We visited a young company that equips small granite shops. They want a single-head bridge polishing machine for flat slabs, at a middle price. They expect to sell 60 a year. The first ones must be running at customers' sites this season, so nothing may wait for long-lead tooling, and wearing parts should come from any industrial dealer.

**Work**
- Slabs up to 2,500 x 1,600 mm, 20 to 50 mm thick, polished right to their edges.
- Slabs arrive by crane, sometimes several at once. The table must carry 1,400 kg.
- The shops already stock standard 140 mm Fickert abrasives, and these must fit.
- The head runs at about 540 rpm with 185 N m continuous torque. Its pressure on the stone must be adjustable up to at least 2.5 kN.
- Feed is 5.6 m/min along the slab and 4.4 m/min across it.
- At least 35 L/min of water must reach the abrasives.

**Site**
- The bay is 6.0 x 4.5 m with 2.4 m of headroom, and everything must stay inside it at every position.
- The shop's forklift can unload 4 t. Heavy items that can be had locally needn't travel with the machine.
- The supply is 400 V three-phase, fused at 40 A, for 13.6 kW of connected load. Compressed air is at 6 bar.
- Everything gets wet, and the water carries granite slurry that ruins slides and bearings.

**Operation**
- One person runs the machine and must be able to watch the stone from the controls.
- If power or air fails, the head must lift off the stone by itself. A head that stops on the slab leaves a mark, and the slab is scrap.
- The shops change abrasives and other wearing parts themselves, with ordinary tools.

# The design

**What the stone asks for**

1. **Load cases.** The head must press with 2.5 kN and turn with 185 N m. I allow a drag of half the pressing force in any direction. The table carries 14 kN. Slurry decides where slides may lie, and the failure rule decides how the head is held.

**Moving the head over a wet slab**

2. **The bridge moves and the table stands.** A moving table would carry up to 1.4 t of stone on ways that lie under the slurry. Here the tracks are on raised side rails outside the table. The spindle travels 3,000 along the slab and 2,000 across it.

3. **The side rails stand on precast concrete walls.** Steel side frames of 180 x 80 x 8 tube need about 8.5 m a side at 31 kg/m, or some 520 kg for both. On top of a 3.5 t machine that uses up the forklift's 4 t. The walls weigh 2.47 t each and are bought near the site.

4. **The beam is a closed box, 250 x 400 x 12.** The spindle hangs 425 ahead of its centre. With 7 kN allowed for the loaded carriage, the box sags 7,000 x 4,550³ / (48 x 210,000 x 3.3e8) = 0.2 mm. It twists by about 0.0001 rad. An open section with the same walls has some 450 times less torsional stiffness, and the head would drop by over 20 mm.

5. **One rail guides and the other only carries.** The right wheels have flanges with 0.3 of play on a 40 wide track. The left wheels are plain, so an error in gauge can't jam the bridge. The carriage runs on two size 35 profile rails behind bellows.

6. **A cross shaft drives both sides of the bridge.** Two separate motors would rack the bridge if one tripped. A 1.1 kW motor with a 60:1 worm gives 7.5 x 60 x 0.6 = 270 N m, or 9 kN at a pinion radius of 30. Drag and rolling need under 3 kN. The carriage's 0.75 kW motor at 47:1 gives about 210 N m, or 7 kN, against the same need. At 1,400 rpm the feeds are 4.4 and 5.6 m/min.

**Pressing without marking**

7. **Air presses the head, not a screw.** A screw holds a height, so each unevenness of the welded table would change the pressure. Two 80 bore cylinders with 25 rods hold a constant 3 bar underneath: 10,053 mm² x 0.3 = 3.0 kN, against about 1.7 kN of quill, spindle and head. At 6 bar the rod sides add 9,071 x 0.6 = 5.4 kN. Under full torque the spline's friction takes up to 0.7 kN, so the stone gets 5.4 + 1.7 - 3.0 - 0.7 = 3.4 kN. A drag of 1.25 kN presses the quill on its bushes with up to 6.1 kN in all; at a friction of 0.1 that leaves 2.8 kN. With 63 bore cylinders at 3.5 bar the stone would get 3.4 + 1.7 - 2.2 - 0.7 = 2.2 kN, so 2.5 kN is out of reach, and the 0.5 kN left to lift the head would be less than the friction. The cylinders must be a compact make, since each has only 240 of length over its flange. At 6 bar one bends the deck with 3,016 x 48 / 10,300 = 14 MPa, and the yoke with 3,016 x 132 / 74,000 = 5 MPa.

8. **Failure lifts the head.** The pressing side vents when its valve loses current. A non-return valve keeps the lifting pressure, which leaves 3.0 - 1.7 = 1.3 kN upward at first. A pressure switch reports lost air, and the control then drops the valve.

9. **The motor stands beside the spindle.** On top of it, at 1,850, a 480 long motor would reach 2,405 with the head raised, and it would block the water feed. An 11 kW, 970 rpm motor drives through four XPA belts at 250:140. That gives 543 rpm and 108 x 1.79 = 193 N m, or about 185 after belt losses. The pulley has its own bearings and turns the spindle through a sliding spline, so belt pull stays off the quill. At its weakest section, 43 with a 20 bore, the spindle sees 12 MPa.

**A head for Fickert blocks**

10. **The shoes rock.** These blocks wear to an arc, which a fixed disc can't use. Six shoes sit on radial shafts, with cranks that follow a groove tilted by 5 degrees in a central cam. They rock about 15 degrees each way. Their seats hold a block from 65 to 205 off the axis, the full 140. In seats for 132, new blocks would stand 8 further in and touch each other near the axis as they rock. Gears of 41/43 and 14/42 teeth turn the cam against the head, once in 3.1 head turns. A jammed shoe puts 185 N m on the sun wheel: 4.5 kN on module 2 teeth 12 wide, about 480 MPa in 42CrMo4. The motor's peak, 370 N m at the spindle, would double that, beyond the steel's yield: a torque limiter must be added, and isn't in the model yet.

11. **The head floats and its guard stands still.** Six rubber bushes let all the shoes bear on the stone. The bell around them is held by two posts, which also hold the sun wheel.

**Table and services**

12. **The table is a tube frame under a 10 mm top.** Even with all 14 kN at the middle of one 80 x 180 x 5 joist, the stress is 14,000 x 1,840 / 4 / 113,600 = 57 MPa.

13. **The cabinet and the pendant ride on the bridge.** Motor and signal cables for the bridge and carriage then needn't cross from the floor. Only the feed, pump cable, air, water and oil pass through the side chain. A second chain behind the beam serves the carriage.

**Making 60 a year**

- Plates are laser-cut, tubes sawn, and frames welded. There are no injection moulds or stamping tools.
- Rail and beam pads start 4.5 too thick. They are milled after welding and stress relief, which needs a mill with about 4 m of travel.
- The spindle housing and the yoke are sand castings. The bell is spun.
- Cam, planet pinion and shoe shafts are case-hardened.
- Bought parts: motors, reducers, bearings, profile rails, cylinders, rotary union, bellows, chains, pumps and all electrics.

**Assembly and service**

1. Set the walls. Level the rails on their screws, bolt and grout them, then fit tracks and racks.
2. Set the trucks on the tracks, bolt the beam between them, and fit the cross shaft with both pinions in phase.
3. Fit the carriage with housing, quill and spindle, then the traverse drive.
4. Lay the endless belts round the spindle before the deck closes the belt case. Add motor, column, cylinders and yoke.
5. Build the head on the bench and hang it from the drive flange.
6. Fit cabinet, pendant, chains, hoses, bellows, mains box and pumps, and slide the table in from the front.

To change belts, the yoke comes off and the pulley's carrier is let down. The belts then pass over the column and through the deck. Abrasives are tapped out of their dovetails. Meanwhile two props hold the head, not air alone: slotted tubes 180 long, which are kept on the tool shelf. With the head fully raised, one goes round each cylinder rod, between barrel and yoke. Then the lifting pressure is turned down, and the head sinks 5 until the yoke's recesses hold the tubes. Should the pressing side get 6 bar by mistake, each tube carries (5.4 + 1.7) / 2 = 3.6 kN on some 480 mm², or 8 MPa. Afterwards the lifting pressure must go back to 3 bar, not just until the tubes come free: 2 bar would leave only 2.0 - 1.7 = 0.3 kN to lift the head on failure, less than the spline's friction. Before the yoke comes off, the head must rest on timber on the table and the cylinders must be vented.

**Check against the brief**

The model that follows has no set of our own spares. Whether one goes with each machine is for the buyer to say, and until then the miss below stays open.

| Target | Verdict |
|---|---|
| Slab 2,500 x 1,600, to its edges | met: table 2,850 x 2,000, and the abrasives sweep past its edges |
| Thickness 20 to 50 | met: the raised head clears a 50 slab by 45 |
| Table load 1,400 kg | met, 57 MPa in the worst joist, against S235's yield of 235 |
| Fickert 140 | to be tested: the seats take 205 - 65 = 140, but the shops' own blocks haven't been tried in them |
| 540 rpm, 185 N m | speed met, 543 rpm; torque to be tested, since 193 N m less belt losses leaves no margin; above 4% of loss, the motor pulley must be smaller |
| Pressure 2.5 kN | met by calculation, and to be tested: 4.1 kN, less up to 0.7 kN of spline friction and 0.6 in the quill bushes, leaves 2.8, see below |
| Feeds | met, 5.6 and 4.4 m/min |
| Water 35 L/min | to be tested: about 12 m of 15 bore hose takes some 0.9 bar of the pump's 2; the lift takes 0.2 more, and valve and union losses must be added |
| Bay and headroom | met: about 5.5 x 3.9 m over all travels, 2,115 high |
| Unloading 4 t | met by estimate, 3.5 t without walls |
| Supply | met: 13.6 kW, motor currents total 29 A; air 6 bar |
| Slurry | seals, bellows and wipers fitted; life to be tested |
| Lifts on failure | to be tested: under full torque at least 0.6 kN upward at first by calculation, see below |
| Watching the stone | met, the pendant travels with the bridge |
| First machines this season | not confirmed: two casting patterns and a spinning former are needed, and delivery times aren't checked; the suppliers must confirm them first |
| Dealer parts, own maintenance | met for belts, bearings, seals and abrasives; missed for quill bushes, track wipers, cam, slippers and gears, which are our own spares. Would the buyer accept a set with each machine? |
| Middle price | not costed; needs quotes before release |

**Weak spots still open**

- A jammed shoe can overload the sun wheel's teeth until the torque limiter is added.
- Under full torque the spline carries 185 / 0.025 = 7.4 kN. At a friction of 0.1 it resists sliding with 0.7 kN. When the pressing side vents, 1.3 - 0.7 = 0.6 kN still raises the head, and the stone's push adds to it. While polishing, though, this friction makes the pressure on the stone vary by up to 0.7 kN either way, and the bushes can add 0.6. If the polish shows it, a ball spline must replace the sleeve.
- If the air supply fails, the trapped air expands as it lifts. From mid-stroke the head rises only some 36 before it balances. With abrasives worn by 38 it is some 18, and how long the air holds it there must be tested.
- At the bottom of its stroke the quill has only 37 of the upper bush left, which bears about 0.4 MPa under a drag of 1.25 kN.
- As the carriage touches a buffer, the long bellows has 30 to spare and the short one 4, so a hard hit squeezes the short one too. Both bellows plates must move out by 13, which gives each 17.
- The water hose bends at a radius of 95, under five times its outside diameter, so it must be a flexible grade.
- The bell's hem is 38 above the stone with new abrasives, which limits their wear.

design.py (build123d, millimetres) builds the pieces and their assembly, and ends with product, the parts list, where each made piece names the folder of its shop programs. Its other words: bodies: what moves as one, the first standing still; joins: how the copies of a body hold; joints: a tree, each at 0 in the pose drawn; stops: copies that meet at the end of a range; loops: pins that close a linkage; couples: gears, screws, belts and cables; cables: drawn only; order: each copy with the way it comes from, and how far; show: about six seconds of the product at work; stands: false if it is held, hung or bolted down; mounted: what a wall, door or bench holds; slings: cloth or cord fast to two bodies; carries: the load of its use; yearly: how many are made in a year; spec: the ratings, loads, sizes and flows of such a product; drives: what moves each axis; tools: tool points with their payload; tolerances: datums, sizes and fits that matter, by piece. Part 1 of 6:

FILE: design.py
"""Single-head bridge polisher for granite slabs: bridge, carriage, air-pressed quill and rocking-shoe head."""
import math
from functools import cache
from typing import NamedTuple

from build123d import *


X, Y, Z = Vector(1, 0, 0), Vector(0, 1, 0), Vector(0, 0, 1)
SIDES = (-1, 1)
CUT = Mode.SUBTRACT
PITCH = {4: 0.7, 5: 0.8, 6: 1, 8: 1.25, 10: 1.5, 12: 1.75, 14: 2, 16: 2, 20: 2.5}
CLEAR = {4: 4.5, 5: 5.5, 6: 6.6, 8: 9, 10: 11, 12: 13.5, 14: 16, 16: 17.5, 20: 22}
CLINCH_HOLE, CLINCH_BODY = {4: 5.4, 5: 6.4}, {4: 7.9, 5: 8.7}
EDGE_BREAK = 0.4  # on cut edges that a hand meets, where the piece is too large to tumble
GASKET_T, LIP_W, EARTH_STUD = 2, 15, 6  # the foam is 3 thick, and is squeezed by a third


class Round(NamedTuple):
    """A turned piece from z = 0 up. Rows: (diameter, length), or (diameter, length, end diameter) for a cone.
    Grooves: (diameter of the land, diameter of the floor, middle, width of the floor, flank angle)."""
    outer: tuple
    inner: tuple = ()
    grooves: tuple = ()
    edge: float = 0.6

    @property
    def length(self):
        return sum(row[1] for row in self.outer)


class Tube(NamedTuple):
    w: float
    h: float
    wall: float


class Key(NamedTuple):
    """DIN 6885 key on the +x side of a shaft: width, height, length, depth in the shaft, shaft diameter."""
    w: float
    h: float
    length: float
    depth: float
    shaft: float

    @property
    def floor(self):
        return self.shaft / 2 - self.depth

    @property
    def roof(self):
        return self.floor + self.h + 0.3


class Motor(NamedTuple):
    """IEC frame: diameter over the fins, length behind the flange, flange diameter, shaft diameter, terminal box."""
    d: float
    length: float
    flange: float
    shaft: float
    box: float


def grid(xs, ys, zs):
    return [(x, y, z) for x in xs for y in ys for z in zs]


def pair(half, middle=0):
    return (middle - half, middle + half)


def row(count, step, middle=0):
    return [middle + (k - (count - 1) / 2) * step for k in range(count)]


def ring(d, count, z, first=0):
    turns = [math.radians(first + 360 * k / count) for k in range(count)]
    return [(d / 2 * math.cos(t), d / 2 * math.sin(t), z) for t in turns]


# ---- Walls and side rails
RAIL_X, RAIL_Y, RAIL_L = 2300, 1640, 3030
WALL_W, WALL_H, WALL_L, WALL_FRONT = 460, 770, 3030, 220
RAIL_FOOT = (320, 120, 20)
RAIL_FOOT_YS, ANCHOR_XS = row(4, 840, 1730), pair(120)
ANCHOR_SLOT, LEVELLING_SCREWS, LEVELLING_SCREW_L = 38, [(x, -42) for x in ANCHOR_XS], 60  # each rail is levelled and set to gauge, then grouted
RAIL_FLANGE, RAIL_WEB, RAIL_HEAD = (180, 15), (10, 100), Tube(180, 80, 8)
RAIL_TOP, RAIL_PAD_STOCK, RAIL_PAD_T, TRACK_PAD_W = 1010, 16, 11.5, 50  # track and rack lie on pads that are milled in one plane after welding and stress relief
RAIL_DECK, RAIL_H = RAIL_TOP - RAIL_PAD_T, RAIL_FLANGE[1] + RAIL_WEB[1] + RAIL_HEAD.h
RAIL_BASE = RAIL_DECK - RAIL_H
GROUT_T = RAIL_BASE - RAIL_FOOT[2] - WALL_H
RIB_YS, RIB_T, RAIL_END_T = row(7, 420, 1520), 10, 5
TRACK_X, TRACK_L, TRACK_W, TRACK_H = RAIL_X - 25, 2840, 40, 30  # the right one guides two flanged wheels
TRACK_SCREW_YS, TRACK_OIL_H = row(10, 300), 8
# Past each end of a range, the limit switch trips after 5 and the buffer stands 22 or more further on; an axis stops within 14
STOP_BLOCK, STOP_Y, BUFFER_Z = (100, 30, 90), 1495, 46
BUFFER_D, BUFFER_H, BUFFER_STUD, BUFFER_STUD_L = 50, 30, 10, 28
FLAG, FLAG_X, FLAG_Y = (20, 50, 42), 2236, 1426
TROUGH, TROUGH_Z, TROUGH_SCREW_YS, TROUGH_SCREW_H, TROUGH_DRIVER_D = Tube(110, 50, 5), 916, row(5, 700), 39, 12

# ---- Table, base and shelf
TABLE_X, TABLE_W, TABLE_D, TABLE_TOP, TABLE_T = 100, 2850, 2000, 600, 10
TABLE_TUBE, JOIST_TUBE, JOIST_XS = Tube(80, 180, 8), Tube(80, 180, 5), row(4, 554, TABLE_X)
TABLE_UNDER = TABLE_TOP - TABLE_T - TABLE_TUBE.h
BASE_X, BASE_W, BASE_D, BASE_TUBE = 177, 2620, 1940, Tube(80, 140, 8)
BASE_FRONT, BASE_UNDER = (TABLE_D - BASE_D) / 2, TABLE_UNDER - BASE_TUBE.h
LEG_TUBE, LEG_L, LEG_CAP_T, LEG_XS = Tube(80, 80, 5), 190, 20, (-1260, -460, 460, 1260)
LUG, LUG_XS, LUG_BOLT_XS, LUG_BOLT_DROP = (190, 15, 60), pair(725, TABLE_X), pair(60), 35
STOP_PLATE, STOP_PLATE_XS, STOP_PLATE_Z = (135, 12, 95), row(3, 990, TABLE_X), 455
STOP_SCREWS = [(-50, 32), (-50, -22), (50, 34)]
FINGER_L, FINGER_W, FINGER_T, FINGER_DIP, FINGER_PIVOT = 160, 50, 12, 15, (10, -2)
STOP_SPRING_FREE, STOP_SPRING_H = 4.8, 4  # 500 N, whose friction holds nearly four times the finger's weight
SHELF_X0, SHELF_W, SHELF_D, SHELF_H, SHELF_TOP, SHELF_T = 1530, 480, 400, 155, 440, 3
BEARER_L = 510
SLAB, SLAB_X, SLAB_FRONT = (2550, 1620, 20), 125, 30
STONE = TABLE_TOP + SLAB[2]

SPINDLE_X, SPINDLE_Y = 560, 1410
BRIDGE_RANGE, CARRIAGE_RANGE, QUILL_RANGE = (-1300, 700), (-2155, 845), (-75, 75)  # over the table, the stone ends the quill's way down

# ---- Racks and pinions
MODULE, PINION_TEETH, BACKLASH, FINE_BACKLASH = 3, 20, 0.2, 0.1
TOOTH_PITCH, PINION_R = math.pi * MODULE, MODULE * PINION_TEETH / 2
RACK, RACK_SCREW_H = 30, 10
SIDE_RACK_L, SIDE_RACK_SCREWS = 2150, row(8, 290)
BEAM_RACK_L, BEAM_RACK_SCREWS = 3150, row(11, 300)
SIDE_RACK_X, LEDGE, LEDGE_H, RACK_SHIM = 2350, 20, 35, 1  # the shim is peeled to set the mesh
PINION_FACE, PINION_SET_Z = 32, 42
PINION = Round(((MODULE * (PINION_TEETH + 2), PINION_FACE), (50, 20)), ((30, 52),))
PINION_KEY = Key(8, 7, 40, 4, 30)

# ---- Beam
BEAM, BEAM_L, BEAM_Y, BEAM_Z = Tube(250, 400, 12), 4330, 1835, 1150
BEAM_FRONT, BEAM_BACK = pair(BEAM.w / 2, BEAM_Y)
BEAM_END = (20, 346, 420)
BEAM_BOLTS = [(y, z) for y in pair(151) for z in (-165, -65, 35)]
BEAM_DOWELS = [(-151, -15), (151, -115)]
PAD_W, PAD_STOCK, PAD_T = 50, 20, 15.5
GUIDE_L, GUIDE_ZS, GUIDE_SCREWS = 3880, pair(140, BEAM_Z), row(49, 80)  # profile rail 35
GUIDE_W, GUIDE_H, GUIDE_SINK, BLOCK_H, BLOCK_SCREWS, BLOCK_XS = 34, 29, 12, 55, pair(25), pair(325)
BEAM_STOP, BEAM_STOP_X, BEAM_STOP_Z = (20, 54, 50), 1960, 1080
SWITCH, SWITCH_SCREWS, BEAM_SWITCH_X, BEAM_SWITCH_GAP, SWITCH_CABLE_Z = (40, 26, 26), pair(10), 1895, 3, 1225
TRAY, TRAY_L, TRAY_Z = Tube(120, 50, 5), 4100, 1288
PILLOW_PAD, PILLOW_XS, PILLOW_H, PILLOW_BOLTS = (60, 60, 200), pair(700), 49.2, pair(68.5)  # UCP208
BELLOWS_END, BELLOWS_PLATE_T, PLEATS, PLEAT_DEPTH, BELLOWS_FRAME_T = 2100, 6, 68, 30, 3
BUNCHED_PLEATS, BUNCHED_PLEAT = 35, 7
BELLOWS_FRONT, BELLOWS_BACK, BELLOWS_HALF = -213, 65, 232  # from the beam's centre line
BELLOWS_TAB, BELLOWS_SCREWS = 95, [(82, z) for z in pair(214)]

# ---- Trucks: y from the truck's middle, z from the top of the side rail
TRUCK_Y, TRUCK_L, TRUCK_H, TRUCK_T, TRUCK_TOP_T, TRUCK_END_T = 1940, 766, 202, 20, 15, 10
TRUCK_IN, TRUCK_OUT = BEAM_L / 2 + BEAM_END[0], 2400
TRUCK_X, TRUCK_GAP = (TRUCK_IN + TRUCK_OUT) / 2, TRUCK_OUT - TRUCK_IN - 2 * TRUCK_T
TRUCK_TOP = RAIL_TOP + TRUCK_H + TRUCK_TOP_T
WHEEL_R, WHEEL_W, WHEEL_YS = 60, 56, pair(299)
AXLE_H = TRACK_H + WHEEL_R
WHEEL_BORE, WHEEL_CLIP = ((46, 13), (52, 43)), (52, 55, 44.1, 2.2, 0)
FLAT_WHEEL = Round(((2 * WHEEL_R, WHEEL_W),), WHEEL_BORE, (WHEEL_CLIP,))
GUIDE_WHEEL = Round(((144, WHEEL_W),), WHEEL_BORE, (WHEEL_CLIP, (144, 2 * WHEEL_R, WHEEL_W / 2, TRACK_W + 0.3, 3)))  # a plain tread between two flanges
AXLE = Round(((16, 24), (24.98, 103), (31.96, 116)), grooves=((16, 13, 22, 4, 0),))
AXLE_HOLES, AXLE_SPACER = (25, 32), Round(((32, 55),), ((25.2, 55),))
HOOK_YS, HOOK_W, HOOK_T, HOOK_SCREWS, HOOK_SCREW_H, HOOK_GAP = pair(330), 80, 6, pair(22), -25, 2
WIPER_SCREWS, WIPER_T, WIPER_GAP = [(x, 66) for x in pair(TRUCK_X - TRACK_X)], 5, 0.2
NOSE_W, NOSE_D, NOSE_Z, NOSE_SCREWS = 170, 40, (33, 112), [(x, 126) for x in pair(60)]
TRUCK_SWITCH_Z = 54
TRUCK_STRIKER = Round(((20, NOSE_D - 2), (8, 11)), grooves=((8, 6, NOSE_D - 1, 2, 0),))  # backs the nose where the buffer meets it
TANK, TANK_Y, TANK_T = (200, 250, 128), 1830, 5

# ---- Cross shaft and bridge drive
SHAFT_Y, SHAFT_Z = BEAM_BACK + PILLOW_PAD[1] + PILLOW_H, RAIL_TOP + RACK_SHIM + RACK - MODULE + PINION_R
CROSS_D, CROSS_L, COUPLING_X, COUPLING_PINS, PIN_D = 40, 4156, 2025, (27, 85), 10
COUPLING = Round(((60, 110),), ((CROSS_D + 0.05, 55), (30, 55)))
STUB_X, STUB_PINION = 2085, SIDE_RACK_X + PINION_FACE / 2 - PINION.length / 2
IDLE_STUB, DRIVE_STUB = Round(((29.96, 360),), edge=1), Round(((29.96, 440),), edge=1)
OVAL_BOLTS, OVAL_T = pair(58.5), 13  # UCFL206
OVAL_INSERT, PILLOW_INSERT, GRUB_INSET = (30, 39.7, 38.1), (CROSS_D, 53, 49.2), 5
WORM_OUT, WORM_OFFSET, WORM_TOP, WORM_RATIO = 72, 75, 115, 60
WORM_BOLTS, WORM_FLANGE_T = [(y, z) for y in (-132, 98) for z in (-18, 58)], 10
BRIDGE_MOTOR, TRAVERSE_MOTOR, MAIN_MOTOR = Motor(174, 258, 140, 24, 90), Motor(158, 235, 160, 19, 84), Motor(310, 480, 350, 42, 150)

# ---- Carriage
CARRIAGE_X, CARRIAGE_W, CARRIAGE_HALF, HOOD_T, HOOD_R = 655, 780, 236, 6, 8
SADDLE_STOCK, SADDLE_T, SADDLE_H = 25, 24.5, 458
SADDLE_W = CARRIAGE_W - 2 * HOOD_T
SADDLE_FRONT = BEAM_FRONT - PAD_T - BLOCK_H - SADDLE_T
SADDLE_SINK_D, SADDLE_SINK, HOOD_SCREW_ZS = 15, 9.5, row(3, 190)
TRAVERSE_X, TRAVERSE_Z, TRAVERSE_PILOT, TRAVERSE_PCD, TRAVERSE_L, TRAVERSE_RATIO = 890, 1190, 110, 222, 130, 47
SADDLE_STRIKER, STRIKER_SCREWS = (70, 60, 40), pair(20)  # backs the hood where the buffer meets it
STRIKER_XS = pair((SADDLE_W - SADDLE_STRIKER[0]) / 2)
BEAM_SWITCH_Z = BEAM_STOP_Z + (SADDLE_STRIKER[2] + SWITCH[0]) / 2 + BEAM_SWITCH_GAP  # each limit switch looks down on a striker, which stays under it up to the buffer
OILER_XS, OILER_Y, OILER_H = (800, 1000), 1700, 70
HOUSING_Z, HOUSING_H, HOUSING_HALF, HOUSING_NOSE, HOUSING_BEVEL = 1038, 350, 165, 140, 100
HOUSING_BACK = SADDLE_FRONT - SPINDLE_Y
HOUSING_WALL, HOUSING_DECK, HOUSING_REAR, HOUSING_WINDOW = 20, 25, 30, (170, 240)
HOUSING_BOLTS = [(x, z) for x in pair(120) for z in (50, 175, 300)]
HOUSING_DOWELS = [(-120, 240), (120, 240)]
BUSH_SEAT_L, BUSH_BOSS_D = 80, 215
DRAINS, DRAIN_D, VENT_D = [(x, y) for half, y in ((128, -3), (85, 158)) for x in pair(half)], 15, 6.5  # they also pass the screws that hold the casting on the mill
GREASE_Z, GREASE_WAY = 18.5, Vector(-1, -1, 0).normalized()  # both bushes are greased with the head raised
GREASE_POINTS = [GREASE_WAY * (HOUSING_HALF + HOUSING_NOSE - HOUSING_BEVEL) / math.sqrt(2) + Z * z for z in (GREASE_Z, HOUSING_H - GREASE_Z)]
BUSH = Round(((190, 12), (175.13, 148)), ((172, 7), (160, 153)), ((175.13, 172, GREASE_Z, 7, 0),))  # the lower one hangs by its press fit
BUSH_SEAT_D, BUSH_RECESS_D = 175, 191
QUILL_KEY = Round(((15.9, 65), (20, 20), (20, 6, 32), (32, 10)), grooves=((20, 16, 82.5, 5, 0),))
QUILL_KEY_FLATS, QUILL_KEY_FLAT_L, QUILL_SLOT = 24, 9, (16, 172, 7)  # width, length, depth

# ---- Belt case: x and y from the spindle
CASE_Z, CASE_FLOOR_T, CASE_WALL_H, CASE_WALL_T, DECK_T = HOUSING_Z + HOUSING_H, 11.5, 115.5, 20, 20
CASE_W, CASE_L, CASE_MID, CASE_R, CASE_WALL_L = 380, 716, 190, 20, 660
DECK_Z = CASE_Z + CASE_FLOOR_T + CASE_WALL_H
DECK_TOP = DECK_Z + DECK_T
CASE_BOLTS = [(x, y) for x in pair(122) for y in (-25, 150)]
# Floor and wall tops are ground parallel after welding. The pulley is centred on the spindle, and then floor and deck are dowelled.
CASE_STOCK, CASE_DOWELS = 0.5, [(x, 62) for x in pair(122)]
DECK_SCREW_YS, GUARD_SCREW_YS, GUARD_SCREW_HS = row(4, 190), pair(308), (25, 90)
GUARD_LEG, SHEET_T = 70, 2
# Four cogged XPA belts carry 16 kW. To change them, the yoke comes off and the carrier is let down: they pass over the column and through the deck's bore
BELT_CENTRES, BIG_PITCH_D, SMALL_PITCH_D, PULLEY_Z = 349.4, 250, 140, 1436
BELT_ZS, BELT_FLANK = row(4, 15, 32.5), 19


def vee_grooves(pitch_d):
    """ISO 4183 grooves for SPA belts."""
    return tuple((pitch_d + 5.5, pitch_d - 22, z, 11 - 22 * math.tan(math.radians(BELT_FLANK)), BELT_FLANK) for z in BELT_ZS)


BIG_PULLEY = Round(((BIG_PITCH_D + 5.5, 65),), ((80, 15), (200, 50)), vee_grooves(BIG_PITCH_D))
SMALL_PULLEY = Round(((SMALL_PITCH_D + 5.5, 65), (76, 54)), ((42, 119),), vee_grooves(SMALL_PITCH_D))  # drawn against the shaft's shoulder by an end bolt
MOTOR_KEY, MOTOR_SHAFT_L, MOTOR_CENTRE_L, PULLEY_PCD = Key(12, 8, 90, 5, 42), 110, 36, 100
SPLINE_MODULE, SPLINE_TEETH, SPLINE_FROM, SPLINE_TO = 2.5, 20, 465, 804
SLEEVE = Round(((120, 10), (79.93, 24), (70, 55), (66, 45)), ((45, 89), (56, 45)), ((70, 67, 71, 4, 0),))
# The spline is packed with grease inside a gaiter. Under it a collar is clamped on the spindle, 3 above the sleeve for each slab, and catches the head
# if it leaves the stone. The collar is drawn at the top of its setting
DEPTH_COLLAR, COLLAR_SCREW_AT = (55, 82, 19), Vector(34.5, 9, 9.5)
GAITER_D, GAITER_CUFF, GAITER_T, GAITER_FOLDS, GAITER_FOLD = 105, 14, 2, 9, 12
GAITER_FLANGE = Round(((166, 5), (GAITER_D, GAITER_CUFF)), ((90, 5 + GAITER_CUFF),))
CARRIER = Round(((130, 48), (170, 12), (123.95, 12)), ((100, 5), (110, 67)), ((110, 113, 46.35, 2.7, 0),))  # let down, its short pilot leaves a belt room under the deck
CARRIER_Z, CARRIER_PILOT, CARRIER_PCD = DECK_Z - 60, 124, 150
MOTOR_PLATE, MOTOR_SPIGOT, MOTOR_PCD, MOTOR_FLANGE_T = (340, 396, 20), 250, 300, 16  # IEC flange FF300
MOTOR_PLATE_SCREWS, MOTOR_SLOT = [(x, y) for x in pair(145) for y in pair(150)], (14.5, 62)  # the motor slides 25 in to fit the belts, and 25 out to tighten them
MOTOR_EARTH = (-105, 180, MOTOR_PLATE[2])
JACK_BAR, JACK_Y, JACK_XS, JACK_H, JACK_SCREW_L = (160, 20, 25), 115, pair(64), 14, 80
CYLINDER_XS, CYLINDER_L, CYLINDER_CAP, CYLINDER_BORE, CYLINDER_ROD = pair(132), 240, 95, 80, 25
CYLINDER_FLANGE_T, CYLINDER_SCREWS = 16, [(x, y) for x in pair(31.5) for y in pair(63)]
# For service a prop stands on each cylinder's collar, round the rod. The raised head sinks 5 onto it, and the yoke's spot face holds its top
HEAD_PROP, HEAD_PROP_SLOT = Round(((44.5, 180),), ((34.5, 180),)), 26
VALVE_Y, VALVE_H = 0, 55
VALVE_SCREW_YS = pair(22, VALVE_Y)
ARM_SCREW_YS, ARM_H, CHAIN_ARM_T = pair(25, 235), 22, 5

# ---- Quill and spindle
QUILL_Z, SPINDLE_Z, FLANGE_Z, COLUMN_Z, YOKE_Z = 955, 896, 895, 1690, 1845
# The bushes close by 0.1 as they are pressed in, and the chrome adds 0.04: the quill runs with 0.12 of play, and 0.08 when it is 20 K warmer
QUILL = Round(((159.74, 385),), ((125, 58), (110, 6), (100, 275), (110, 46)), edge=1)
NOSE_CAP = Round(((270, 20), (124.92, 10)), ((110, 12), (96, 14), (112, 4)))
NOSE_PCD, POST_XS = 143, pair(118)
POST, BELL_GROMMET = Round(((10, 10), (20, 84), (12, 16)), grooves=((12, 9.4, 95.5, 3, 0),)), (16, 10, SHEET_T)
SPINDLE = Round(((50, 19), (54.98, 51), (70, 47), (80, 287), (60, 35), (55, 365), (40, 55), (35, 95)), ((20, 929), (24.5, 25)),
                ((50, 47.7, 17.5, 3, 0), (60, 57, 427.1, 2.2, 0), (55, 43, 452, 26, 0), (40, 37.7, 837.5, 3, 0)))
UNION_THREAD = (26.44, 1.814, 16)  # G3/4: diameter, pitch, length
FLANGE, FLANGE_FLATS = Round(((120, 30), (90, 40)), ((80, 18), (55, 52))), 118
FLANGE_KEY, FLANGE_KEY_Z, COUPLING_SCREW_Z = Key(16, 10, 40, 6, 55), 940, 907
LINK_WAYS = [Vector(way) for way in ring(2, 6, 0, 30)]
COLUMN = Round(((104.95, 158),), ((60, 6), (70, 4), (80, 70), (82, 78)), ((80, 83.5, 47.35, 2.7, 0),))
COLUMN_SEAL_Z, COLUMN_DRAIN_Z = 68, 84  # what the union leaks stops at a seal over the bearings, and runs out at the back
COLUMN_PCD, YOKE_RECESS = 94, (105, 3)
YOKE_H, YOKE_HUB, YOKE_END, YOKE_SEAT, YOKE_BORE = 90, 122, 68, 50, 64
YOKE_NUT_SEAT, YOKE_NUT_POCKET, YOKE_SCREW_SEAT, YOKE_SPOT_FACE = 65, 44, 50, 48
# The union rides on the spindle, with its hexagon above the column. A screw that seats on its own head stands loose in a slot of the union's body.
UNION_STOP_AT, UNION_SLOT_W = Vector(0, 59.5, 70), 13
ELBOW_Z, ELBOW_TURN, ELBOW_TAIL, ELBOW_TAIL_H = 2000, 30, 125, 27

# ---- Rocking-shoe head
HEAD_D, BELL_TOP, BELL_HEM, BELL_HOLE, BELL_CROWN, BELL_SLOPE, BELL_R, BELL_PCD = 446, 844, 658, 150, 266, 30, 8, 180  # the bell stands still, as the guard
SHOES, SHOE_Z, BODY_Z, COVER_Z, HEAD_SHAFT_Z, HUB_Z = 6, 747, 700, 781, 686, 690
HEAD_SHAFT = Round(((45, 185), (54, 9), (160, 47)), ((20, 203), (41, 4), (124, 34)), ((45, 42.7, 14.5, 3, 0),))
LINK_D, LINK_L, LINK_CORE_D, LINK_CORE_L = 25, 20, 16, 24  # the head hangs in six rubber bushes, and tilts in them until all shoes bear
HEAD_KEY, HEAD_KEY_Z = Key(14, 9, 56, 5.5, 45), 733  # 56 MPa on the steel hub at 185 N m
HEAD_HUB = Round(((122, 10), (85.9, 21), (72, 7), (65, 36.4)), ((76, 8), (45, 66.4)), ((85.9, 81.2, 21, 4, 0),))
HUB_PCD, HUB_SCREWS, HUB_O_RING = 104, 8, (81, 3)
HEAD_BODY = Round(((296, 81), (261.88, 10)), ((86, 19), (206, 54), (236, 18)), ((261.88, 257.2, 86, 4, 0),))
HEAD_ROOM, HEAD_ROOM_R, HEAD_O_RING = 210, 30, (257, 3)  # the room is a hexagon: each flat bears a shoe housing's flange
HEAD_COVER = Round(((296, 36), (296, 18, 260), (130, 13)), ((262, 35), (262, 2, 258), (96, 18), (110, 12)))
COVER_PCD, COVER_ROOF = 280, 37
# The head takes 2 L of gear oil ISO VG 150, two thirds of its room, so that the spinning oil reaches in to the cam's groove.
# It is filled by one of two plugs in the cover's bevel, turned under the hole at the back of the bell, and drained by two in the floor.
PLUG_D, PLUG_PITCH, PLUG_PCD, FILLER_HOLE = 12, 1.5, 150, 22
FILLERS = [(Vector(0, s * 139, 826), (Y * s + Z).normalized()) for s in SIDES]
LOW_SPACER, LONG_SPACER = Round(((72, 4),), ((65.1, 4),), edge=0.3), Round(((72, 5), (53, 68)), ((45.1, 73),))
# In running the gears carry only the cam's drag, about 50 N m. Their teeth are sized for a jammed shoe, which puts the spindle's 185 N m on the sun.
SUN_MODULE, SUN_TEETH, PLANET_TEETH, SUN_FACE = 2, 41, 43, 12
CAM_MODULE, PLANET_PINION_TEETH, CAM_TEETH, CAM_FACE, CAM_SHIFT = 3, 14, 42, 24, 0.3  # the pinion's profile is shifted out, the cam gear's in
PLANET_R = SUN_MODULE * (SUN_TEETH + PLANET_TEETH) / 2
SUN_Z, CAM_Z, CAM_GEAR_Z, PLANET_Z, CAP_Z = 804, 724, 768, 778, 846
HOB_RUN_OUT = 20  # a hob of 70 clears the seal's land
SUN_TIP_D, SUN_SEAT_Z, SUN_BEARING_W = SUN_MODULE * (SUN_TEETH + 2), 35, 16
SUN = Round(((SUN_TIP_D, SUN_FACE + HOB_RUN_OUT), (90, 33), (124, 8)), ((58, SUN_SEAT_Z), (75, 38)),
            ((SUN_TIP_D, 76, SUN_FACE + HOB_RUN_OUT / 2, HOB_RUN_OUT, 0), (75, 78, SUN_SEAT_Z + 2 * SUN_BEARING_W + 1.35, 2.7, 0)))
PLANET_L = 39.7
PLANET_PINION = Round(((CAM_MODULE * (PLANET_PINION_TEETH + 2 + 2 * CAM_SHIFT), CAM_FACE + 1), (32.05, PLANET_L - CAM_FACE - 1)), ((16, PLANET_L),))
PLANET_WHEEL = Round(((SUN_MODULE * (PLANET_TEETH + 2), SUN_FACE + 1),), ((32, SUN_FACE + 1),))
PLANET_PIN = Round(((9.98, 6.1), (12, 39.9), (10.03, 14)), edge=0.3)  # pressed into the cover, and shut in by the bridge under its shoulder
PLANET_PIN_D, PLANET_BRIDGE, PLANET_POST, PLANET_POST_YS = 10, (136, 24, 6), Round(((18, 40),), edge=0.3), pair(56)
CAM_GEAR = Round(((89.96, 2), (116, 8), (CAM_MODULE * (CAM_TEETH + 2 - 2 * CAM_SHIFT), CAM_FACE)), ((78, 10 + CAM_FACE),), edge=0.4)
CAM_DRUM, CAM_BEARING = Round(((168, 46),), ((90, 21), (84, 4), (90, 21))), (65, 90, 17)  # the six cranks thrust on the cam with 6.7 kN at 185 N m
CAM_TILT, CAM_GROOVE_W, CAM_GROOVE_D, CAM_PCD, SUN_PCD = 5, 21.6, 118, 102, 107  # the shoes rock 15 degrees each way, once in 3.1 turns
SLIPPER_XS, SLIPPER_W, SLIPPER_STOCK, SLIPPER_T, SLIPPER_MOUTH = (-10.5, 9), 28, 11, 10.75, 12  # two halves close round each ball
SLIPPER_PIN_D, SLIPPER_PINS = 3, [(-6.5, y) for y in pair(10)]
BALANCE_D, BALANCE_T, BALANCE_R, BALANCE_TURN = 60, 25, 98, 26  # two weights offset the planet and its bridge
BALANCES = [ring(2 * BALANCE_R, 1, 0, a)[0][:2] for a in pair(BALANCE_TURN, 180)]
HEAD_CAP = Round(((212, 23, 208), (208, 9, 192)), ((136, 5), (90.05, 18), (125, 9)))
BALL_D, BALL_R, CRANK_THROW, CRANK_R, CRANK_T, CRANK_HUB, CRANK_PIN = 16, 70, 25, 86, 14, 38, (6, 35)
# The crank's cross pin is a shoulder screw: it slides through the reamed crank and shaft, and its thread draws the head onto a flat of the hub
CRANK_PIN_THREAD, CRANK_PIN_HEAD, CRANK_FLAT, CRANK_REAMED, CRANK_BOSS = (5, 9.5), (10, 4.5), 18, 35.5, (14, 26)  # the boss: width, reach under the shaft
SHOE_SHAFT = Round(((24.99, 42.6), (29.99, 44.4), (24.98, 33)), edge=1)  # 0.6 of end play; in running the crank lies on its thrust washer
SHOE_HOUSING = Round(((50, 3), (46.03, 42), (46.03, 3, 45), (45, 20)), ((32, 24), (37, 36), (40, 8)), edge=0.4)  # its H7 bores close to N6 when it is pressed in
SHOE_HOUSING_R, SHOE_BORE, NEEDLE_RS, NEEDLE_L, SHOE_WASHER_T = HEAD_ROOM / 2 - SHOE_HOUSING.outer[0][1], 46, (103, 141), 20, 2
CUP_OVERSIZE = 0.05  # a drawn cup comes over size, and its seat presses it round
SHOE_KEY, SHOE_KEY_R = Key(8, 7, 22, 4, 25), 185
SHOE_ARM_RS, SHOE_HEEL_R, SHOE_W, SHOE_TOP, SHOE_FOOT_ZS, SHOE_FILLET = (173, 207), 80, 60, 24, (-80, -60), 4
ABRASIVE_RS, DOVETAIL_HALVES, DOVETAIL_H, DOVETAIL_ANGLE = (65, 205), (19, 11.6), 8, 76  # Fickert block, nominal length 140
ABRASIVE_STOP_Z = -64  # a washer closes the dovetail 2 beyond the block's seat

# ---- Cabinet, pendant and services; boxes are width, depth, length
CABINET, CABINET_X, CABINET_Y, CABINET_Z = (500, 256, 696), 2565, 2270, 1100
CABINET_SHELF, BRACKET_YS, BRACKET_T = (320, 750, 8), (1885, 2294), 12
SHELF_SCREW_XS = (190, 440)
CABINET_BOLTS = [(depth, along) for depth in (70, 200) for along in pair(300)]
PANEL_DEPTH, PANEL_T, DIN_RAIL_U, DIN_RAIL_L, DIN_SCREWS = 32, 5, -110, 600, row(3, 285)
DRIVE_U, DRIVE_SCREWS, INVERTER_VS, STARTER_V, PUMP_STARTER_V = 105, pair(78), (-170, -60), 80, 210
TERMINALS_V, PLC_V, RELAY_V, SUPPLY_V, CONTACTOR_VS = -250, -135, -55, -12, (42, 90)
DRIVE_BREAKER_V, CONTROL_BREAKER_V, MAIN_BREAKER_V = 143, 191, 250
ENTRY_AT, ENTRY_WINDOW, ENTRY_SCREWS = (-195, 130), (56, 130), pair(78)
ENTRY_HOLES = [(u, v) for u in pair(13) for v in row(5, 24)]
AIR_SET_AT, AIR_VALVE_AT, AIR_SCREWS = (-45, 125), (130, 115), pair(38)
# A filter fan at the rear, away from the spray, keeps 180 W within 13 K
VENT, VENT_WINDOW, VENT_ATS, VENT_SCREWS = 150, 116, [(u, 140) for u in (-55, 145)], [(u, v) for u in pair(66) for v in pair(66)]
PENDANT, PENDANT_TOP, PENDANT_TURN = (280, 205, 316), 1465, 30
SCREEN_AT, SCREEN, METER_AT, METER = (-42, 66), (166, 140), (88, 80), (56, 80)
CONTROL_XS, CONTROL_ZS, CONTROL_HOLE = row(4, 68), (-46, -114), 22.3
POST_AT, ARM_REACH, ARM_TURN, ARM_Z, ARM_D, ARM_WALL = (2285, 1622), 720, -56.5, 1630, 63.5, 3
POST_FLANGE_D, POST_FLANGE_T, POST_PCD, DROP_L = 120, 10, 98, 40
SWIVEL_PCD, SWIVEL_SWING = 92, 60
PENDANT_GROMMET, POST_GROMMET, TROUGH_GROMMET = (40, 30, 2), (25, 18, 6), (86, 78, TROUGH.wall)  # hole, bore, grip
TROUGH_ENTRY_Y = WALL_FRONT + 120
PENDANT_EARTH, FOOT_EARTH, BRACKET_EARTH = (-70, 150, 0), (-120, 42, RAIL_FOOT[2]), (200, BRACKET_T / 2, -45)
MAINS_BOX, MAINS_X, MAINS_Z, MAINS_SCREWS = (190, 78, 231), 2305, 618, pair(85)
MAINS_RAIL_L, RCD_V, FUSES_V = 194, 32, -40
PUMP_SHELF_X, PUMP_SHELF, PUMP_SHELF_Z, PUMP_SHELF_SCREWS, PUMP_SHELF_T = 2402, (270, 150, 95), 615, (25, 100), 6
OIL_PUMP_SCREWS, PUMP_GUARD_Z = [(85, -122), (170, -122)], -28
WATER_PUMP_AT, WATER_PUMP_TOP, SHIELD_SCREWS = (2250, 40), 185, pair(35)
BEAM_CHAIN = dict(width=104, height=50, radius=95, lower=600, upper=1660, pitch=62.5, separators=(8, 22))  # width and separators
SIDE_CHAIN = dict(width=90, height=50, radius=125, lower=700, upper=400, pitch=62.5, separators=(-15, -1, 10.6, 23.6))  # nine diameters of the feed cable
BEAM_LANES = {"lift": -42, "press": -33, "signals": -24.5, "traverse": -15, "spindle": -2, "oil": 15, "water": 35}
RAIL_LANES = {"water": -28, "oil": -8, "air": 4.8, "pumps": 17.1, "feed": 32.3}
BEAM_LOOP_X, SIDE_LOOP_Y = -800, 2700
SIDE_CHAIN_SHIFT = 2  # outward from the trough's middle, clear of its screw heads and of the truck
SIDE_ARM, SIDE_ARM_BACK = (SIDE_CHAIN["width"] + 2 * SIDE_CHAIN_SHIFT, 60, 8), 20
# The oil hose lies on the chains' cross bars. A P-clip holds it beyond each end bracket, and one where it enters the tray
OIL_HOSE_D, OIL_HOSE_H, CLIP_SETBACK, CLIP_EDGE, TRAY_CLIP_X = 10, 11, 30, 10, 2020
P_CLIP_D = 10  # diameter of the cable, pipe or hose that it holds
P_CLIP_W = 12  # width of the steel band
P_CLIP_T = 0.8  # thickness of the band
P_CLIP_LINER = 1.5  # thickness of the rubber under the band
P_CLIP_BEND = 1.5  # inner radius of the upper leg's bend
P_CLIP_HOLE = 5.3  # screw hole
P_CLIP_HX = 13.0  # from the bundle's axis to the screw
P_CLIP_END = 19.0  # from the bundle's axis to the legs' end
P_CLIP_RUN = 5.34  # straight rubber on the lower leg
P_CLIP_ARC = 285  # how far the rubber goes round the loop
P_CLIP_WIDE = 14.4  # width over the rubber
CLIP_R, CLIP_LEGS_T = P_CLIP_D / 2 + P_CLIP_LINER + P_CLIP_T, 2 * P_CLIP_T + 0.2


# ======== Features, used inside a BuildPart

def facing(at, way, x=None):
    """A place whose z axis points that way."""
    return Location(Plane(origin=at, z_dir=way, x_dir=x))


def block(xs, ys, zs, mode=Mode.ADD, r=0, along=Axis.Z):
    (x0, x1), (y0, y1), (z0, z1) = sorted(xs), sorted(ys), sorted(zs)
    solid = Solid.make_box(x1 - x0, y1 - y0, z1 - z0, Plane((x0, y0, z0)))
    add(solid.fillet(r, solid.edges().filter_by(along)) if r else solid, mode=mode)


def rods(d, points, way, length, mode=Mode.ADD):
    with Locations(*[facing(p, way) for p in points]):
        Cylinder(d / 2, length, align=(Align.CENTER, Align.CENTER, Align.MIN), mode=mode)


def disc(d, z0, z1, mode=Mode.ADD):
    rods(d, [(0, 0, min(z0, z1))], Z, abs(z1 - z0), mode)


def holes(d, points, way, depth):
    rods(d, points, way, depth, CUT)


def cones(d0, d1, points, way, length, mode=CUT):
    with Locations(*[facing(p, way) for p in points]):
        Cone(d0 / 2, d1 / 2, length, align=(Align.CENTER, Align.CENTER, Align.MIN), mode=mode)


def tapped(m, points, way, depth):
    """Blind threads, with the core hole three pitches deeper and the drill's point."""
    core, deep = m - PITCH[m], depth + 3 * PITCH[m]
    holes(m, points, way, depth)
    holes(core, points, way, deep)
    cones(core, 0, [Vector(p) + way * deep for p in points], way, 0.3 * core)


def countersunk(m, points, way, depth):
    """Clearance holes for ISO 10642 screws."""
    holes(CLEAR[m], points, way, depth)
    cones(2.24 * m + 2, m, [Vector(p) - way for p in points], way, 0.62 * m + 1)


def prism(points, plane, t, r=0, mode=Mode.ADD):
    with BuildSketch(plane) as sketch:
        with BuildLine():
            Polyline(*points, close=True)
        make_face()
        if r:
            fillet(sketch.vertices(), r)
    extrude(sketch.sketch, amount=t, dir=plane.z_dir, mode=mode)


def across(edge, t):
    return edge.geom_type == GeomType.LINE and abs(edge.length - t) < 1e-4


def cut_faces(shape, t):
    """The narrow faces round a flat or bent sheet of thickness t."""
    return [face for face in shape.faces() if any(across(edge, t) for edge in face.edges())]


def break_edges(part, t, size):
    """Chamfers a sheet's outline on both sides; with size 0 it stays as cut."""
    if size:
        chamfer([edge for face in cut_faces(part, t) for edge in face.edges() if not across(edge, t)], size)


def sawn_ends(shape):
    return [face for face in shape.faces().filter_by(GeomType.PLANE) if abs(face.normal_at().X) > 0.5]


def break_ends(part, size):
    """Chamfers both ends of a section that lies along x."""
    if size:
        chamfer([edge for face in sawn_ends(part) for edge in face.outer_wire().edges()], size)


def break_mouths(d, points, way, size):
    if size:
        cones(d + 2 * size + 2, d - 2, [Vector(p) - way for p in points], way, size + 2)


def hexagon(flats, z0, z1, mode=Mode.ADD):
    prism([p[:2] for p in ring(flats / math.cos(math.pi / 6), 6, 0)], Plane.XY.offset(z0), z1 - z0, mode=mode)


def revolved(points, mode=Mode.ADD):
    with BuildSketch(Plane.XZ) as sketch:
        with BuildLine():
            Polyline(*points, close=True)
        make_face()
    revolve(sketch.sketch, axis=Axis.Z, mode=mode)


def contour(rows, edge, side):
    """(r, z) along a stepped outside (side 1) or bore (side -1), with each standing corner chamfered."""
    points, z = [], 0
    for k, (d, length, *cone) in enumerate(rows):
        r0, r1 = d / 2, (cone[0] if cone else d) / 2
        low = not k or side * (r0 - points[-1][0]) > 1.5 * edge
        high = k == len(rows) - 1 or side * (r1 - rows[k + 1][0] / 2) > 1.5 * edge
        new = [(r0 - side * edge, z), (r0, z + edge)] if low else [(r0, z)]
        z += length
        new += [(r1, z - edge), (r1 - side * edge, z)] if high and not cone else [(r1, z)]
        points += [p for p in new if p not in points]
    return points


def turned(shape):
    bore = contour(shape.inner, shape.edge, -1) or [(0, 0), (0, shape.length)]
    revolved(contour(shape.outer, shape.edge, 1) + bore[::-1])
    for land, floor, z, width, flank in shape.grooves:
        mouth = width / 2 + abs(land - floor) / 2 * math.tan(math.radians(flank))
        revolved([(floor / 2, z - width / 2), (land / 2, z - mouth), (land / 2, z + mouth), (floor / 2, z + width / 2)], CUT)


def slots(width, length, points, way, along, depth, mode=CUT):
    for p in points:
        with BuildSketch(Plane(origin=p, z_dir=way, x_dir=along)) as sketch:
            SlotOverall(length, width)
        extrude(sketch.sketch, amount=depth, mode=mode)


def keyseat(key, z):
    slots(key.w, key.length, [(key.floor, 0, z)], X, Z, key.h)


def keyway(key, length):
    block((0, key.roof), pair(key.w / 2), (0, length), CUT)


def tube(section, length, mitred=False):
    """A hollow section along x; mitred, its long side is at -y, and the tips that make the frame's corner are broken."""
    with BuildSketch(Plane.YZ) as sketch:
        RectangleRounded(section.w, section.h, 2 * section.wall)
        RectangleRounded(section.w - 2 * section.wall, section.h - 2 * section.wall, section.wall, mode=CUT)
    extrude(sketch.sketch, amount=length / 2, both=True)
    for s in SIDES if mitred else ():
        end, half = s * (length / 2 + 1), section.w / 2 + 1
        prism([(end, -half), (end, half), (end - 2 * s * half, half)], Plane.XY.offset(-section.h), 2 * section.h, mode=CUT)
        prism([(end, -half), (end, 2 + EDGE_BREAK - half), (end - s * (2 + EDGE_BREAK), -half)], Plane.XY.offset(-section.h), 2 * section.h, mode=CUT)


def channel(section, length):
    block(pair(length / 2), pair(section.w / 2), (0, section.h))
    block(pair(length / 2), pair(section.w / 2 - section.wall), (section.wall, section.h), CUT)


def strip(points, t, r, plane):
    """The section of a sheet whose middle runs through the points, with bends of inner radius r."""
    points = [Vector(*p) for p in points]
    ways = [(b - a).normalized() for a, b in zip(points, points[1:])]
    with BuildSketch(plane) as sketch:
        with BuildLine():
            for s in SIDES:
                last = points[0] + Z.cross(ways[0]) * s * t / 2
                for corner, a, b in zip(points[1:], ways, ways[1:]):
                    hand = math.copysign(1, a.cross(b).Z)
                    centre = corner + (b - a).normalized() * (r + t / 2) / math.cos(math.radians(a.get_angle(b)) / 2)
                    radius = r + t / 2 - hand * s * t / 2
                    start, end = (centre - Z.cross(w) * hand * radius for w in (a, b))
                    Line(last, start)
                    ThreePointArc(start, centre + (a - b).normalized() * radius, end)
                    last = end
                Line(last, points[-1] + Z.cross(ways[-1]) * s * t / 2)
            for p, w in ((points[0], ways[0]), (points[-1], ways[-1])):
                Line(p - Z.cross(w) * t / 2, p + Z.cross(w) * t / 2)
        make_face()
    return sketch.sketch


def folded(points, t, r, plane, width):
    extrude(strip(points, t, r, plane), amount=width / 2, both=True)


def flanks(module, teeth, thinner, root=1.25, tip=1.0):
    """The involute flanks of a 20 degree gear as lists of points, anticlockwise, with a tooth on +x."""
    pitch_r, angle = module * teeth / 2, math.radians(20)
    base_r, root_r, tip_r = pitch_r * math.cos(angle), pitch_r - root * module, pitch_r + tip * module
    first = max(base_r, root_r)
    radii = [root_r] * (root_r < base_r) + [first + (tip_r - first) * f for f in (0, 0.2, 0.45, 0.72, 1)]

    def half(r):
        roll = math.acos(min(base_r / r, 1))
        return (math.pi * module / 2 - thinner) / (2 * pitch_r) + math.tan(angle) - angle - math.tan(roll) + roll

    return [[(r * math.cos(a), r * math.sin(a)) for r in radii[::-s] for a in [2 * math.pi * k / teeth + s * half(r)]] for k in range(teeth) for s in SIDES]


def toothed(module, teeth, z0, z1, thinner=BACKLASH, shift=0):
    """Cuts the tooth gaps into a turned blank."""
    sides = flanks(module, teeth, thinner - 2 * shift * module * math.tan(math.radians(20)), 1.25 - shift, 1.04 + shift)
    down, up = sides[1], sides[2]
    with BuildSketch() as gap:
        with BuildLine():
            Spline(*down[:5])
            Polyline(*down[4:], *up[:-4])
            Spline(*up[-5:])
            ThreePointArc(up[-1], (Vector(up[-1]) + Vector(down[0])) * 0.51, down[0])
        make_face()
    with BuildSketch(Plane.XY.offset(z0)) as gaps:
        with PolarLocations(0, teeth):
            add(gap.sketch)
    extrude(gaps.sketch, amount=z1 - z0, dir=Z, mode=CUT)


def rack_gaps(length):
    return row(2 * int(length / 2 / TOOTH_PITCH - 0.5) + 1, TOOTH_PITCH)


def rack(length, screws):
    """Along x, teeth up, with a gap in the middle."""
    slope, root = math.tan(math.radians(20)), RACK - 2.25 * MODULE
    wide, narrow = TOOTH_PITCH / 4 + MODULE * slope, TOOTH_PITCH / 4 - 1.25 * MODULE * slope
    teeth = [p for x in rack_gaps(length) for p in ((x - wide, RACK), (x - narrow, root), (x + narrow, root), (x + wide, RACK))]
    prism([(-length / 2, 0), (-length / 2, RACK), *teeth, (length / 2, RACK), (length / 2, 0)], Plane.XZ.offset(-RACK / 2), RACK)
    holes(CLEAR[8], grid(screws, [-RACK / 2], [RACK_SCREW_H]), Y, RACK)


def lid_screws(box, y):
    """Along both side lips, and in the middle of a wide box's end lips."""
    span = box[2] - 50
    gaps = round(span / 220)
    return grid(pair(box[0] / 2 - 16), [y], row(gaps + 1, span / gaps)) + grid([0] * (box[0] > 300), [y], pair((box[2] - LIP_W) / 2))


def box_shell(box):
    """Back at y = 0, two sides and two lips for the cover; open at both ends of z."""
    x, y0, y1 = box[0] / 2 - SHEET_T / 2, SHEET_T / 2, box[1] - SHEET_T / 2
    folded([(26 - x, y1), (-x, y1), (-x, y0), (x, y0), (x, y1), (x - 26, y1)], SHEET_T, SHEET_T, Plane.XY, box[2])
    holes(CLINCH_HOLE[5], lid_screws(box, box[1]), -Y, SHEET_T)

def box_end(box):
    block(pair(box[0] / 2), (0, box[1]), (0, SHEET_T), r=2 * SHEET_T)


def box_lip(box):
    """Welded along an end plate, it closes the gasket's seat at that end of the opening."""
    block(pair(box[0] / 2 - 27), (-SHEET_T, 0), pair(LIP_W / 2))
    if any(x == 0 for x, _, _ in lid_screws(box, 0)):
        holes(CLINCH_HOLE[5], [(0, 0, 0)], -Y, SHEET_T)


def cover_earth(box):
    return (-box[0] / 4, SHEET_T, -box[2] / 4)


def box_cover(box, part, edge=0):
    block(pair(box[0] / 2 - 1), (0, SHEET_T), pair(box[2] / 2 + SHEET_T), r=4, along=Axis.Y)
    break_edges(part, SHEET_T, edge)
    holes(EARTH_STUD, [cover_earth(box)], -Y, SHEET_T)
    holes(CLEAR[6], lid_screws(box, 0), Y, SHEET_T)


def on_x(points, x):
    return [(x, y, z) for y, z in points]


def on_y(points, y):
    return [(x, y, z) for x, z in points]


def on_z(points, z):
    return [(x, y, z) for x, y in points]


def shifted(points, du, dv):
    return [(p[0] + du, p[1] + dv) for p in points]


# ======== Side rails

def make_rail_foot(edge=EDGE_BREAK):
    with BuildPart() as part:
        block(pair(RAIL_FOOT[0] / 2), pair(RAIL_FOOT[1] / 2), (0, RAIL_FOOT[2]), r=10)
        break_edges(part, RAIL_FOOT[2], edge)
        slots(CLEAR[20], ANCHOR_SLOT, grid(ANCHOR_XS, [0], [0]), Z, X, RAIL_FOOT[2])
        holes(12, on_z(LEVELLING_SCREWS, 0), Z, RAIL_FOOT[2])
        holes(8, [FOOT_EARTH], -Z, RAIL_FOOT[2])
    return part.part


def make_rail_flange():
    with BuildPart() as part:
        Box(RAIL_L, *RAIL_FLANGE)
    return part.part


def make_rail_web():
    with BuildPart() as part:
        Box(RAIL_L, *RAIL_WEB)
    return part.part


def make_rail_head():
    with BuildPart() as part:
        tube(RAIL_HEAD, RAIL_L)
        holes(6, grid(TROUGH_SCREW_YS, [-RAIL_HEAD.w / 2], [TROUGH_Z + TROUGH_SCREW_H - RAIL_DECK + RAIL_HEAD.h / 2]), Y, RAIL_HEAD.wall + 1)
    return part.part


def make_rail_rib():
    with BuildPart() as part:
        high = RAIL_WEB[1]
        prism([(12, 0), (82, 0), (55, high), (12, high), (0, high - 12), (0, 12)], Plane.YZ.offset(-RIB_T / 2), RIB_T)
    return part.part


def make_rail_end_plate():
    with BuildPart() as part:
        block(pair(RAIL_HEAD.w / 2), pair(RAIL_END_T / 2), (0, RAIL_H + 10), r=3, along=Axis.Y)
    return part.part


def make_track_pad():
    with BuildPart() as part:
        block(pair(TRACK_L / 2), pair(TRACK_PAD_W / 2), (0, RAIL_PAD_T))
        holes(6, grid(TRACK_SCREW_YS, [0], [0]), Z, RAIL_PAD_T)
    return part.part


def make_side_rack_pad():
    with BuildPart() as part:
        block(pair(SIDE_RACK_L / 2), pair(RACK / 2), (0, RAIL_PAD_T))
    return part.part


def make_flat_track():
    with BuildPart() as part:
        block(pair(TRACK_L / 2), pair(TRACK_W / 2), pair(TRACK_H / 2))
        places = grid(TRACK_SCREW_YS, [0], [TRACK_H / 2 - 0.5])
        countersunk(6, places, -Z, TRACK_H)
        holes(7, places, -Z, TRACK_H)  # ISO 273 coarse, for the long row
    return part.part


TRACK_OIL_AT = Vector(0, -TRACK_W / 2, TRACK_OIL_H - TRACK_H / 2)


def make_guide_track():
    with BuildPart() as part:
        add(make_flat_track())
        tapped(6, [TRACK_OIL_AT], Y, 13)
        holes(3, [TRACK_OIL_AT + Y * 9], Z, TRACK_H)  # oil wells up in the middle of the track, where both wheels pass
    return part.part


def make_rack_ledge():
    with BuildPart() as part:
        block(pair(SIDE_RACK_L / 2), pair(LEDGE / 2), (0, LEDGE_H))
        holes(8, grid(SIDE_RACK_SCREWS, [-LEDGE / 2], [RAIL_PAD_T + RACK_SHIM + RACK_SCREW_H]), Y, LEDGE)
    return part.part


def make_side_rack():
    with BuildPart() as part:
        rack(SIDE_RACK_L, SIDE_RACK_SCREWS)
    return part.part


def make_rail_stop():
    with BuildPart() as part:
        block(pair(STOP_BLOCK[0] / 2), pair(STOP_BLOCK[1] / 2), (0, STOP_BLOCK[2]))
        holes(BUFFER_STUD, [(0, -STOP_BLOCK[1] / 2, RAIL_PAD_T + BUFFER_Z)], Y, STOP_BLOCK[1])
    return part.part


def make_switch_flag():
    with BuildPart() as part:
        Box(*FLAG)
    return part.part


def make_cable_trough(edge=EDGE_BREAK):
    with BuildPart() as part:
        channel(TROUGH, RAIL_L)
        break_ends(part, edge)
        holes(7.5, grid(TROUGH_SCREW_YS, [TROUGH.w / 2], [TROUGH_SCREW_H]), -Y, TROUGH.wall)
        driver_holes = grid(TROUGH_SCREW_YS, [-TROUGH.w / 2], [TROUGH_SCREW_H])
        holes(TROUGH_DRIVER_D, driver_holes, Y, TROUGH.wall)
        break_mouths(TROUGH_DRIVER_D, driver_holes, Y, edge)
        anchor = SIDE_LOOP_Y - SIDE_CHAIN["lower"] - 12 - RAIL_Y
        holes(5, grid([anchor], pair(SIDE_CHAIN["width"] / 2 - 7, -SIDE_CHAIN_SHIFT), [0]), Z, TROUGH.wall)
        holes(5, [(anchor - CLIP_SETBACK, -SIDE_CHAIN_SHIFT - RAIL_LANES["oil"] - P_CLIP_HX, 0)], Z, TROUGH.wall)
        holes(TROUGH_GROMMET[0], [(TROUGH_ENTRY_Y - RAIL_Y, 0, 0)], Z, TROUGH.wall)  # cables and hoses
    return part.part


def make_trough_end_plate():
    with BuildPart() as part:
        block((0, TROUGH.w), pair(RAIL_END_T / 2), (-20, 116), r=3, along=Axis.Y)
    return part.part


# ======== Table

def make_table_top(edge=EDGE_BREAK):
    with BuildPart() as part:
        block(pair(TABLE_W / 2), pair(TABLE_D / 2), (0, TABLE_T), r=5)
        break_edges(part, TABLE_T, edge)
    return part.part


def make_table_long_tube():
    with BuildPart() as part:
        tube(TABLE_TUBE, TABLE_W, mitred=True)
        for x in STOP_PLATE_XS:
            for d, points in ((8, STOP_SCREWS), (14, [FINGER_PIVOT])):
                holes(d, on_y(shifted(points, x - TABLE_X, STOP_PLATE_Z - TABLE_UNDER - TABLE_TUBE.h / 2), -TABLE_TUBE.w / 2), Y, TABLE_TUBE.wall)
    return part.part


def make_table_side_tube():
    with BuildPart() as part:
        tube(TABLE_TUBE, TABLE_D, mitred=True)
    return part.part


def make_table_joist():
    with BuildPart() as part:
        tube(JOIST_TUBE, TABLE_D - 2 * TABLE_TUBE.w)
        holes(9, [(0, 0, -JOIST_TUBE.h / 2)], Z, JOIST_TUBE.wall)  # vent and drain
    return part.part


def make_table_lug():
    with BuildPart() as part:
        block(pair(LUG[0] / 2), pair(LUG[1] / 2), (-LUG[2], 0))
        holes(CLEAR[10], grid(LUG_BOLT_XS, [-LUG[1] / 2], [-LUG_BOLT_DROP]), Y, LUG[1])
    return part.part


def make_base_long_tube(edge=EDGE_BREAK):
    with BuildPart() as part:
        tube(BASE_TUBE, BASE_W, mitred=True)
        xs = [x + dx - BASE_X for x in LUG_XS for dx in LUG_BOLT_XS]
        threads = grid(xs, [-BASE_TUBE.w / 2], pair(BASE_TUBE.h / 2 - LUG_BOLT_DROP))
        holes(8, threads, Y, BASE_TUBE.wall)  # the lower row vents, and takes the table's earth
        break_mouths(8, threads, Y, edge)
    return part.part


def make_base_side_tube():
    with BuildPart() as part:
        tube(BASE_TUBE, BASE_D, mitred=True)
    return part.part


def make_base_leg():
    with BuildPart() as part:
        tube(LEG_TUBE, LEG_L)
    return part.part


def make_leg_cap():
    with BuildPart() as part:
        block(pair(LEG_TUBE.w / 2 + 7), pair(LEG_TUBE.h / 2 + 7), (0, LEG_CAP_T), r=10)
        disc(20, 0, LEG_CAP_T, CUT)
    return part.part


def make_shelf_bearer():
    with BuildPart() as part:
        tube(LEG_TUBE, BEARER_L)
    return part.part


def make_tool_shelf(edge=EDGE_BREAK):
    with BuildPart() as part:
        y = (SHELF_D - SHELF_T) / 2
        folded([(-y, -SHELF_H), (-y, -SHELF_T / 2), (y, -SHELF_T / 2), (y, -SHELF_H)], SHELF_T, SHELF_T, Plane.YZ, SHELF_W)
        break_edges(part, SHELF_T, edge)
    return part.part


def make_head_prop():
    with BuildPart() as part:
        turned(HEAD_PROP)
        block((0, HEAD_PROP.outer[0][0]), pair(HEAD_PROP_SLOT / 2), (0, HEAD_PROP.length), CUT)
    return part.part


def make_slab_stop_plate():
    with BuildPart() as part:
        block(pair(STOP_PLATE[0] / 2), (-STOP_PLATE[1], 0), pair(STOP_PLATE[2] / 2), r=4, along=Axis.Y)
        countersunk(8, on_y(STOP_SCREWS, 0.5 - STOP_PLATE[1]), Y, STOP_PLATE[1])
        holes(10, on_y([FINGER_PIVOT], 0), -Y, STOP_PLATE[1])
    return part.part


def make_slab_stop():
    with BuildPart() as part:
        block((-FINGER_W / 2, FINGER_L), (-FINGER_T, 0), pair(FINGER_W / 2), r=8, along=Axis.Y)
        holes(12.2, [(0, 0, 0)], -Y, FINGER_T)
    return part.part


# ======== Beam: y and z from its centre line

def make_beam():
    with BuildPart() as part:
        tube(BEAM, BEAM_L)
        holes(12, grid(pair(BEAM_L / 2 - 30), [0], [-BEAM.h / 2]), Z, BEAM.wall)  # vents and drains
    return part.part


def make_beam_end_plate(edge=EDGE_BREAK):
    with BuildPart() as part:
        t, w, h = BEAM_END
        block(pair(t / 2), pair(w / 2), pair(h / 2), r=10, along=Axis.X)
        break_edges(part, t, edge)
        holes(CLEAR[16], on_x(BEAM_BOLTS, -t / 2), X, t)
        holes(PIN_D, on_x(BEAM_DOWELS, -t / 2), X, t)
    return part.part


def make_guide_pad():
    with BuildPart() as part:
        block(pair(GUIDE_L / 2), (-PAD_T, 0), pair(PAD_W / 2))
        holes(8, grid(GUIDE_SCREWS, [0], [0]), -Y, PAD_T)
    return part.part


def make_rack_pad():
    with BuildPart() as part:
        block(pair(BEAM_RACK_L / 2), (-PAD_T, 0), pair(RACK / 2))
        holes(8, grid(BEAM_RACK_SCREWS, [0], [0]), -Y, PAD_T)
    return part.part


def make_beam_rack():
    with BuildPart() as part:
        rack(BEAM_RACK_L, BEAM_RACK_SCREWS)
    return part.part


def make_beam_stop():
    with BuildPart() as part:
        block(pair(BEAM_STOP[0] / 2), (-BEAM_STOP[1], 0), pair(BEAM_STOP[2] / 2))
        holes(BUFFER_STUD, [(-BEAM_STOP[0] / 2, -27, 0)], X, BEAM_STOP[0])
    return part.part


def make_switch_pad():
    with BuildPart() as part:
        block(pair(SWITCH[0] / 2), (-10, 0), pair(15))
        holes(5, grid(SWITCH_SCREWS, [0], [0]), -Y, 10)
    return part.part


def make_pillow_pad():
    with BuildPart() as part:
        block(pair(PILLOW_PAD[0] / 2), (0, PILLOW_PAD[1]), pair(PILLOW_PAD[2] / 2))
        tapped(14, grid([0], [PILLOW_PAD[1]], PILLOW_BOLTS), -Y, 25)
    return part.part


def make_chain_tray(edge=EDGE_BREAK):
    with BuildPart() as part:
        channel(TRAY, TRAY_L)
        break_ends(part, edge)
        anchor = BEAM_LOOP_X + BEAM_CHAIN["lower"] + 12
        holes(5, grid([anchor], pair(BEAM_CHAIN["width"] / 2 - 7), [0]), Z, TRAY.wall)
        holes(5, grid([anchor + CLIP_SETBACK, TRAY_CLIP_X], [BEAM_LANES["oil"] + P_CLIP_HX], [0]), Z, TRAY.wall)
    return part.part
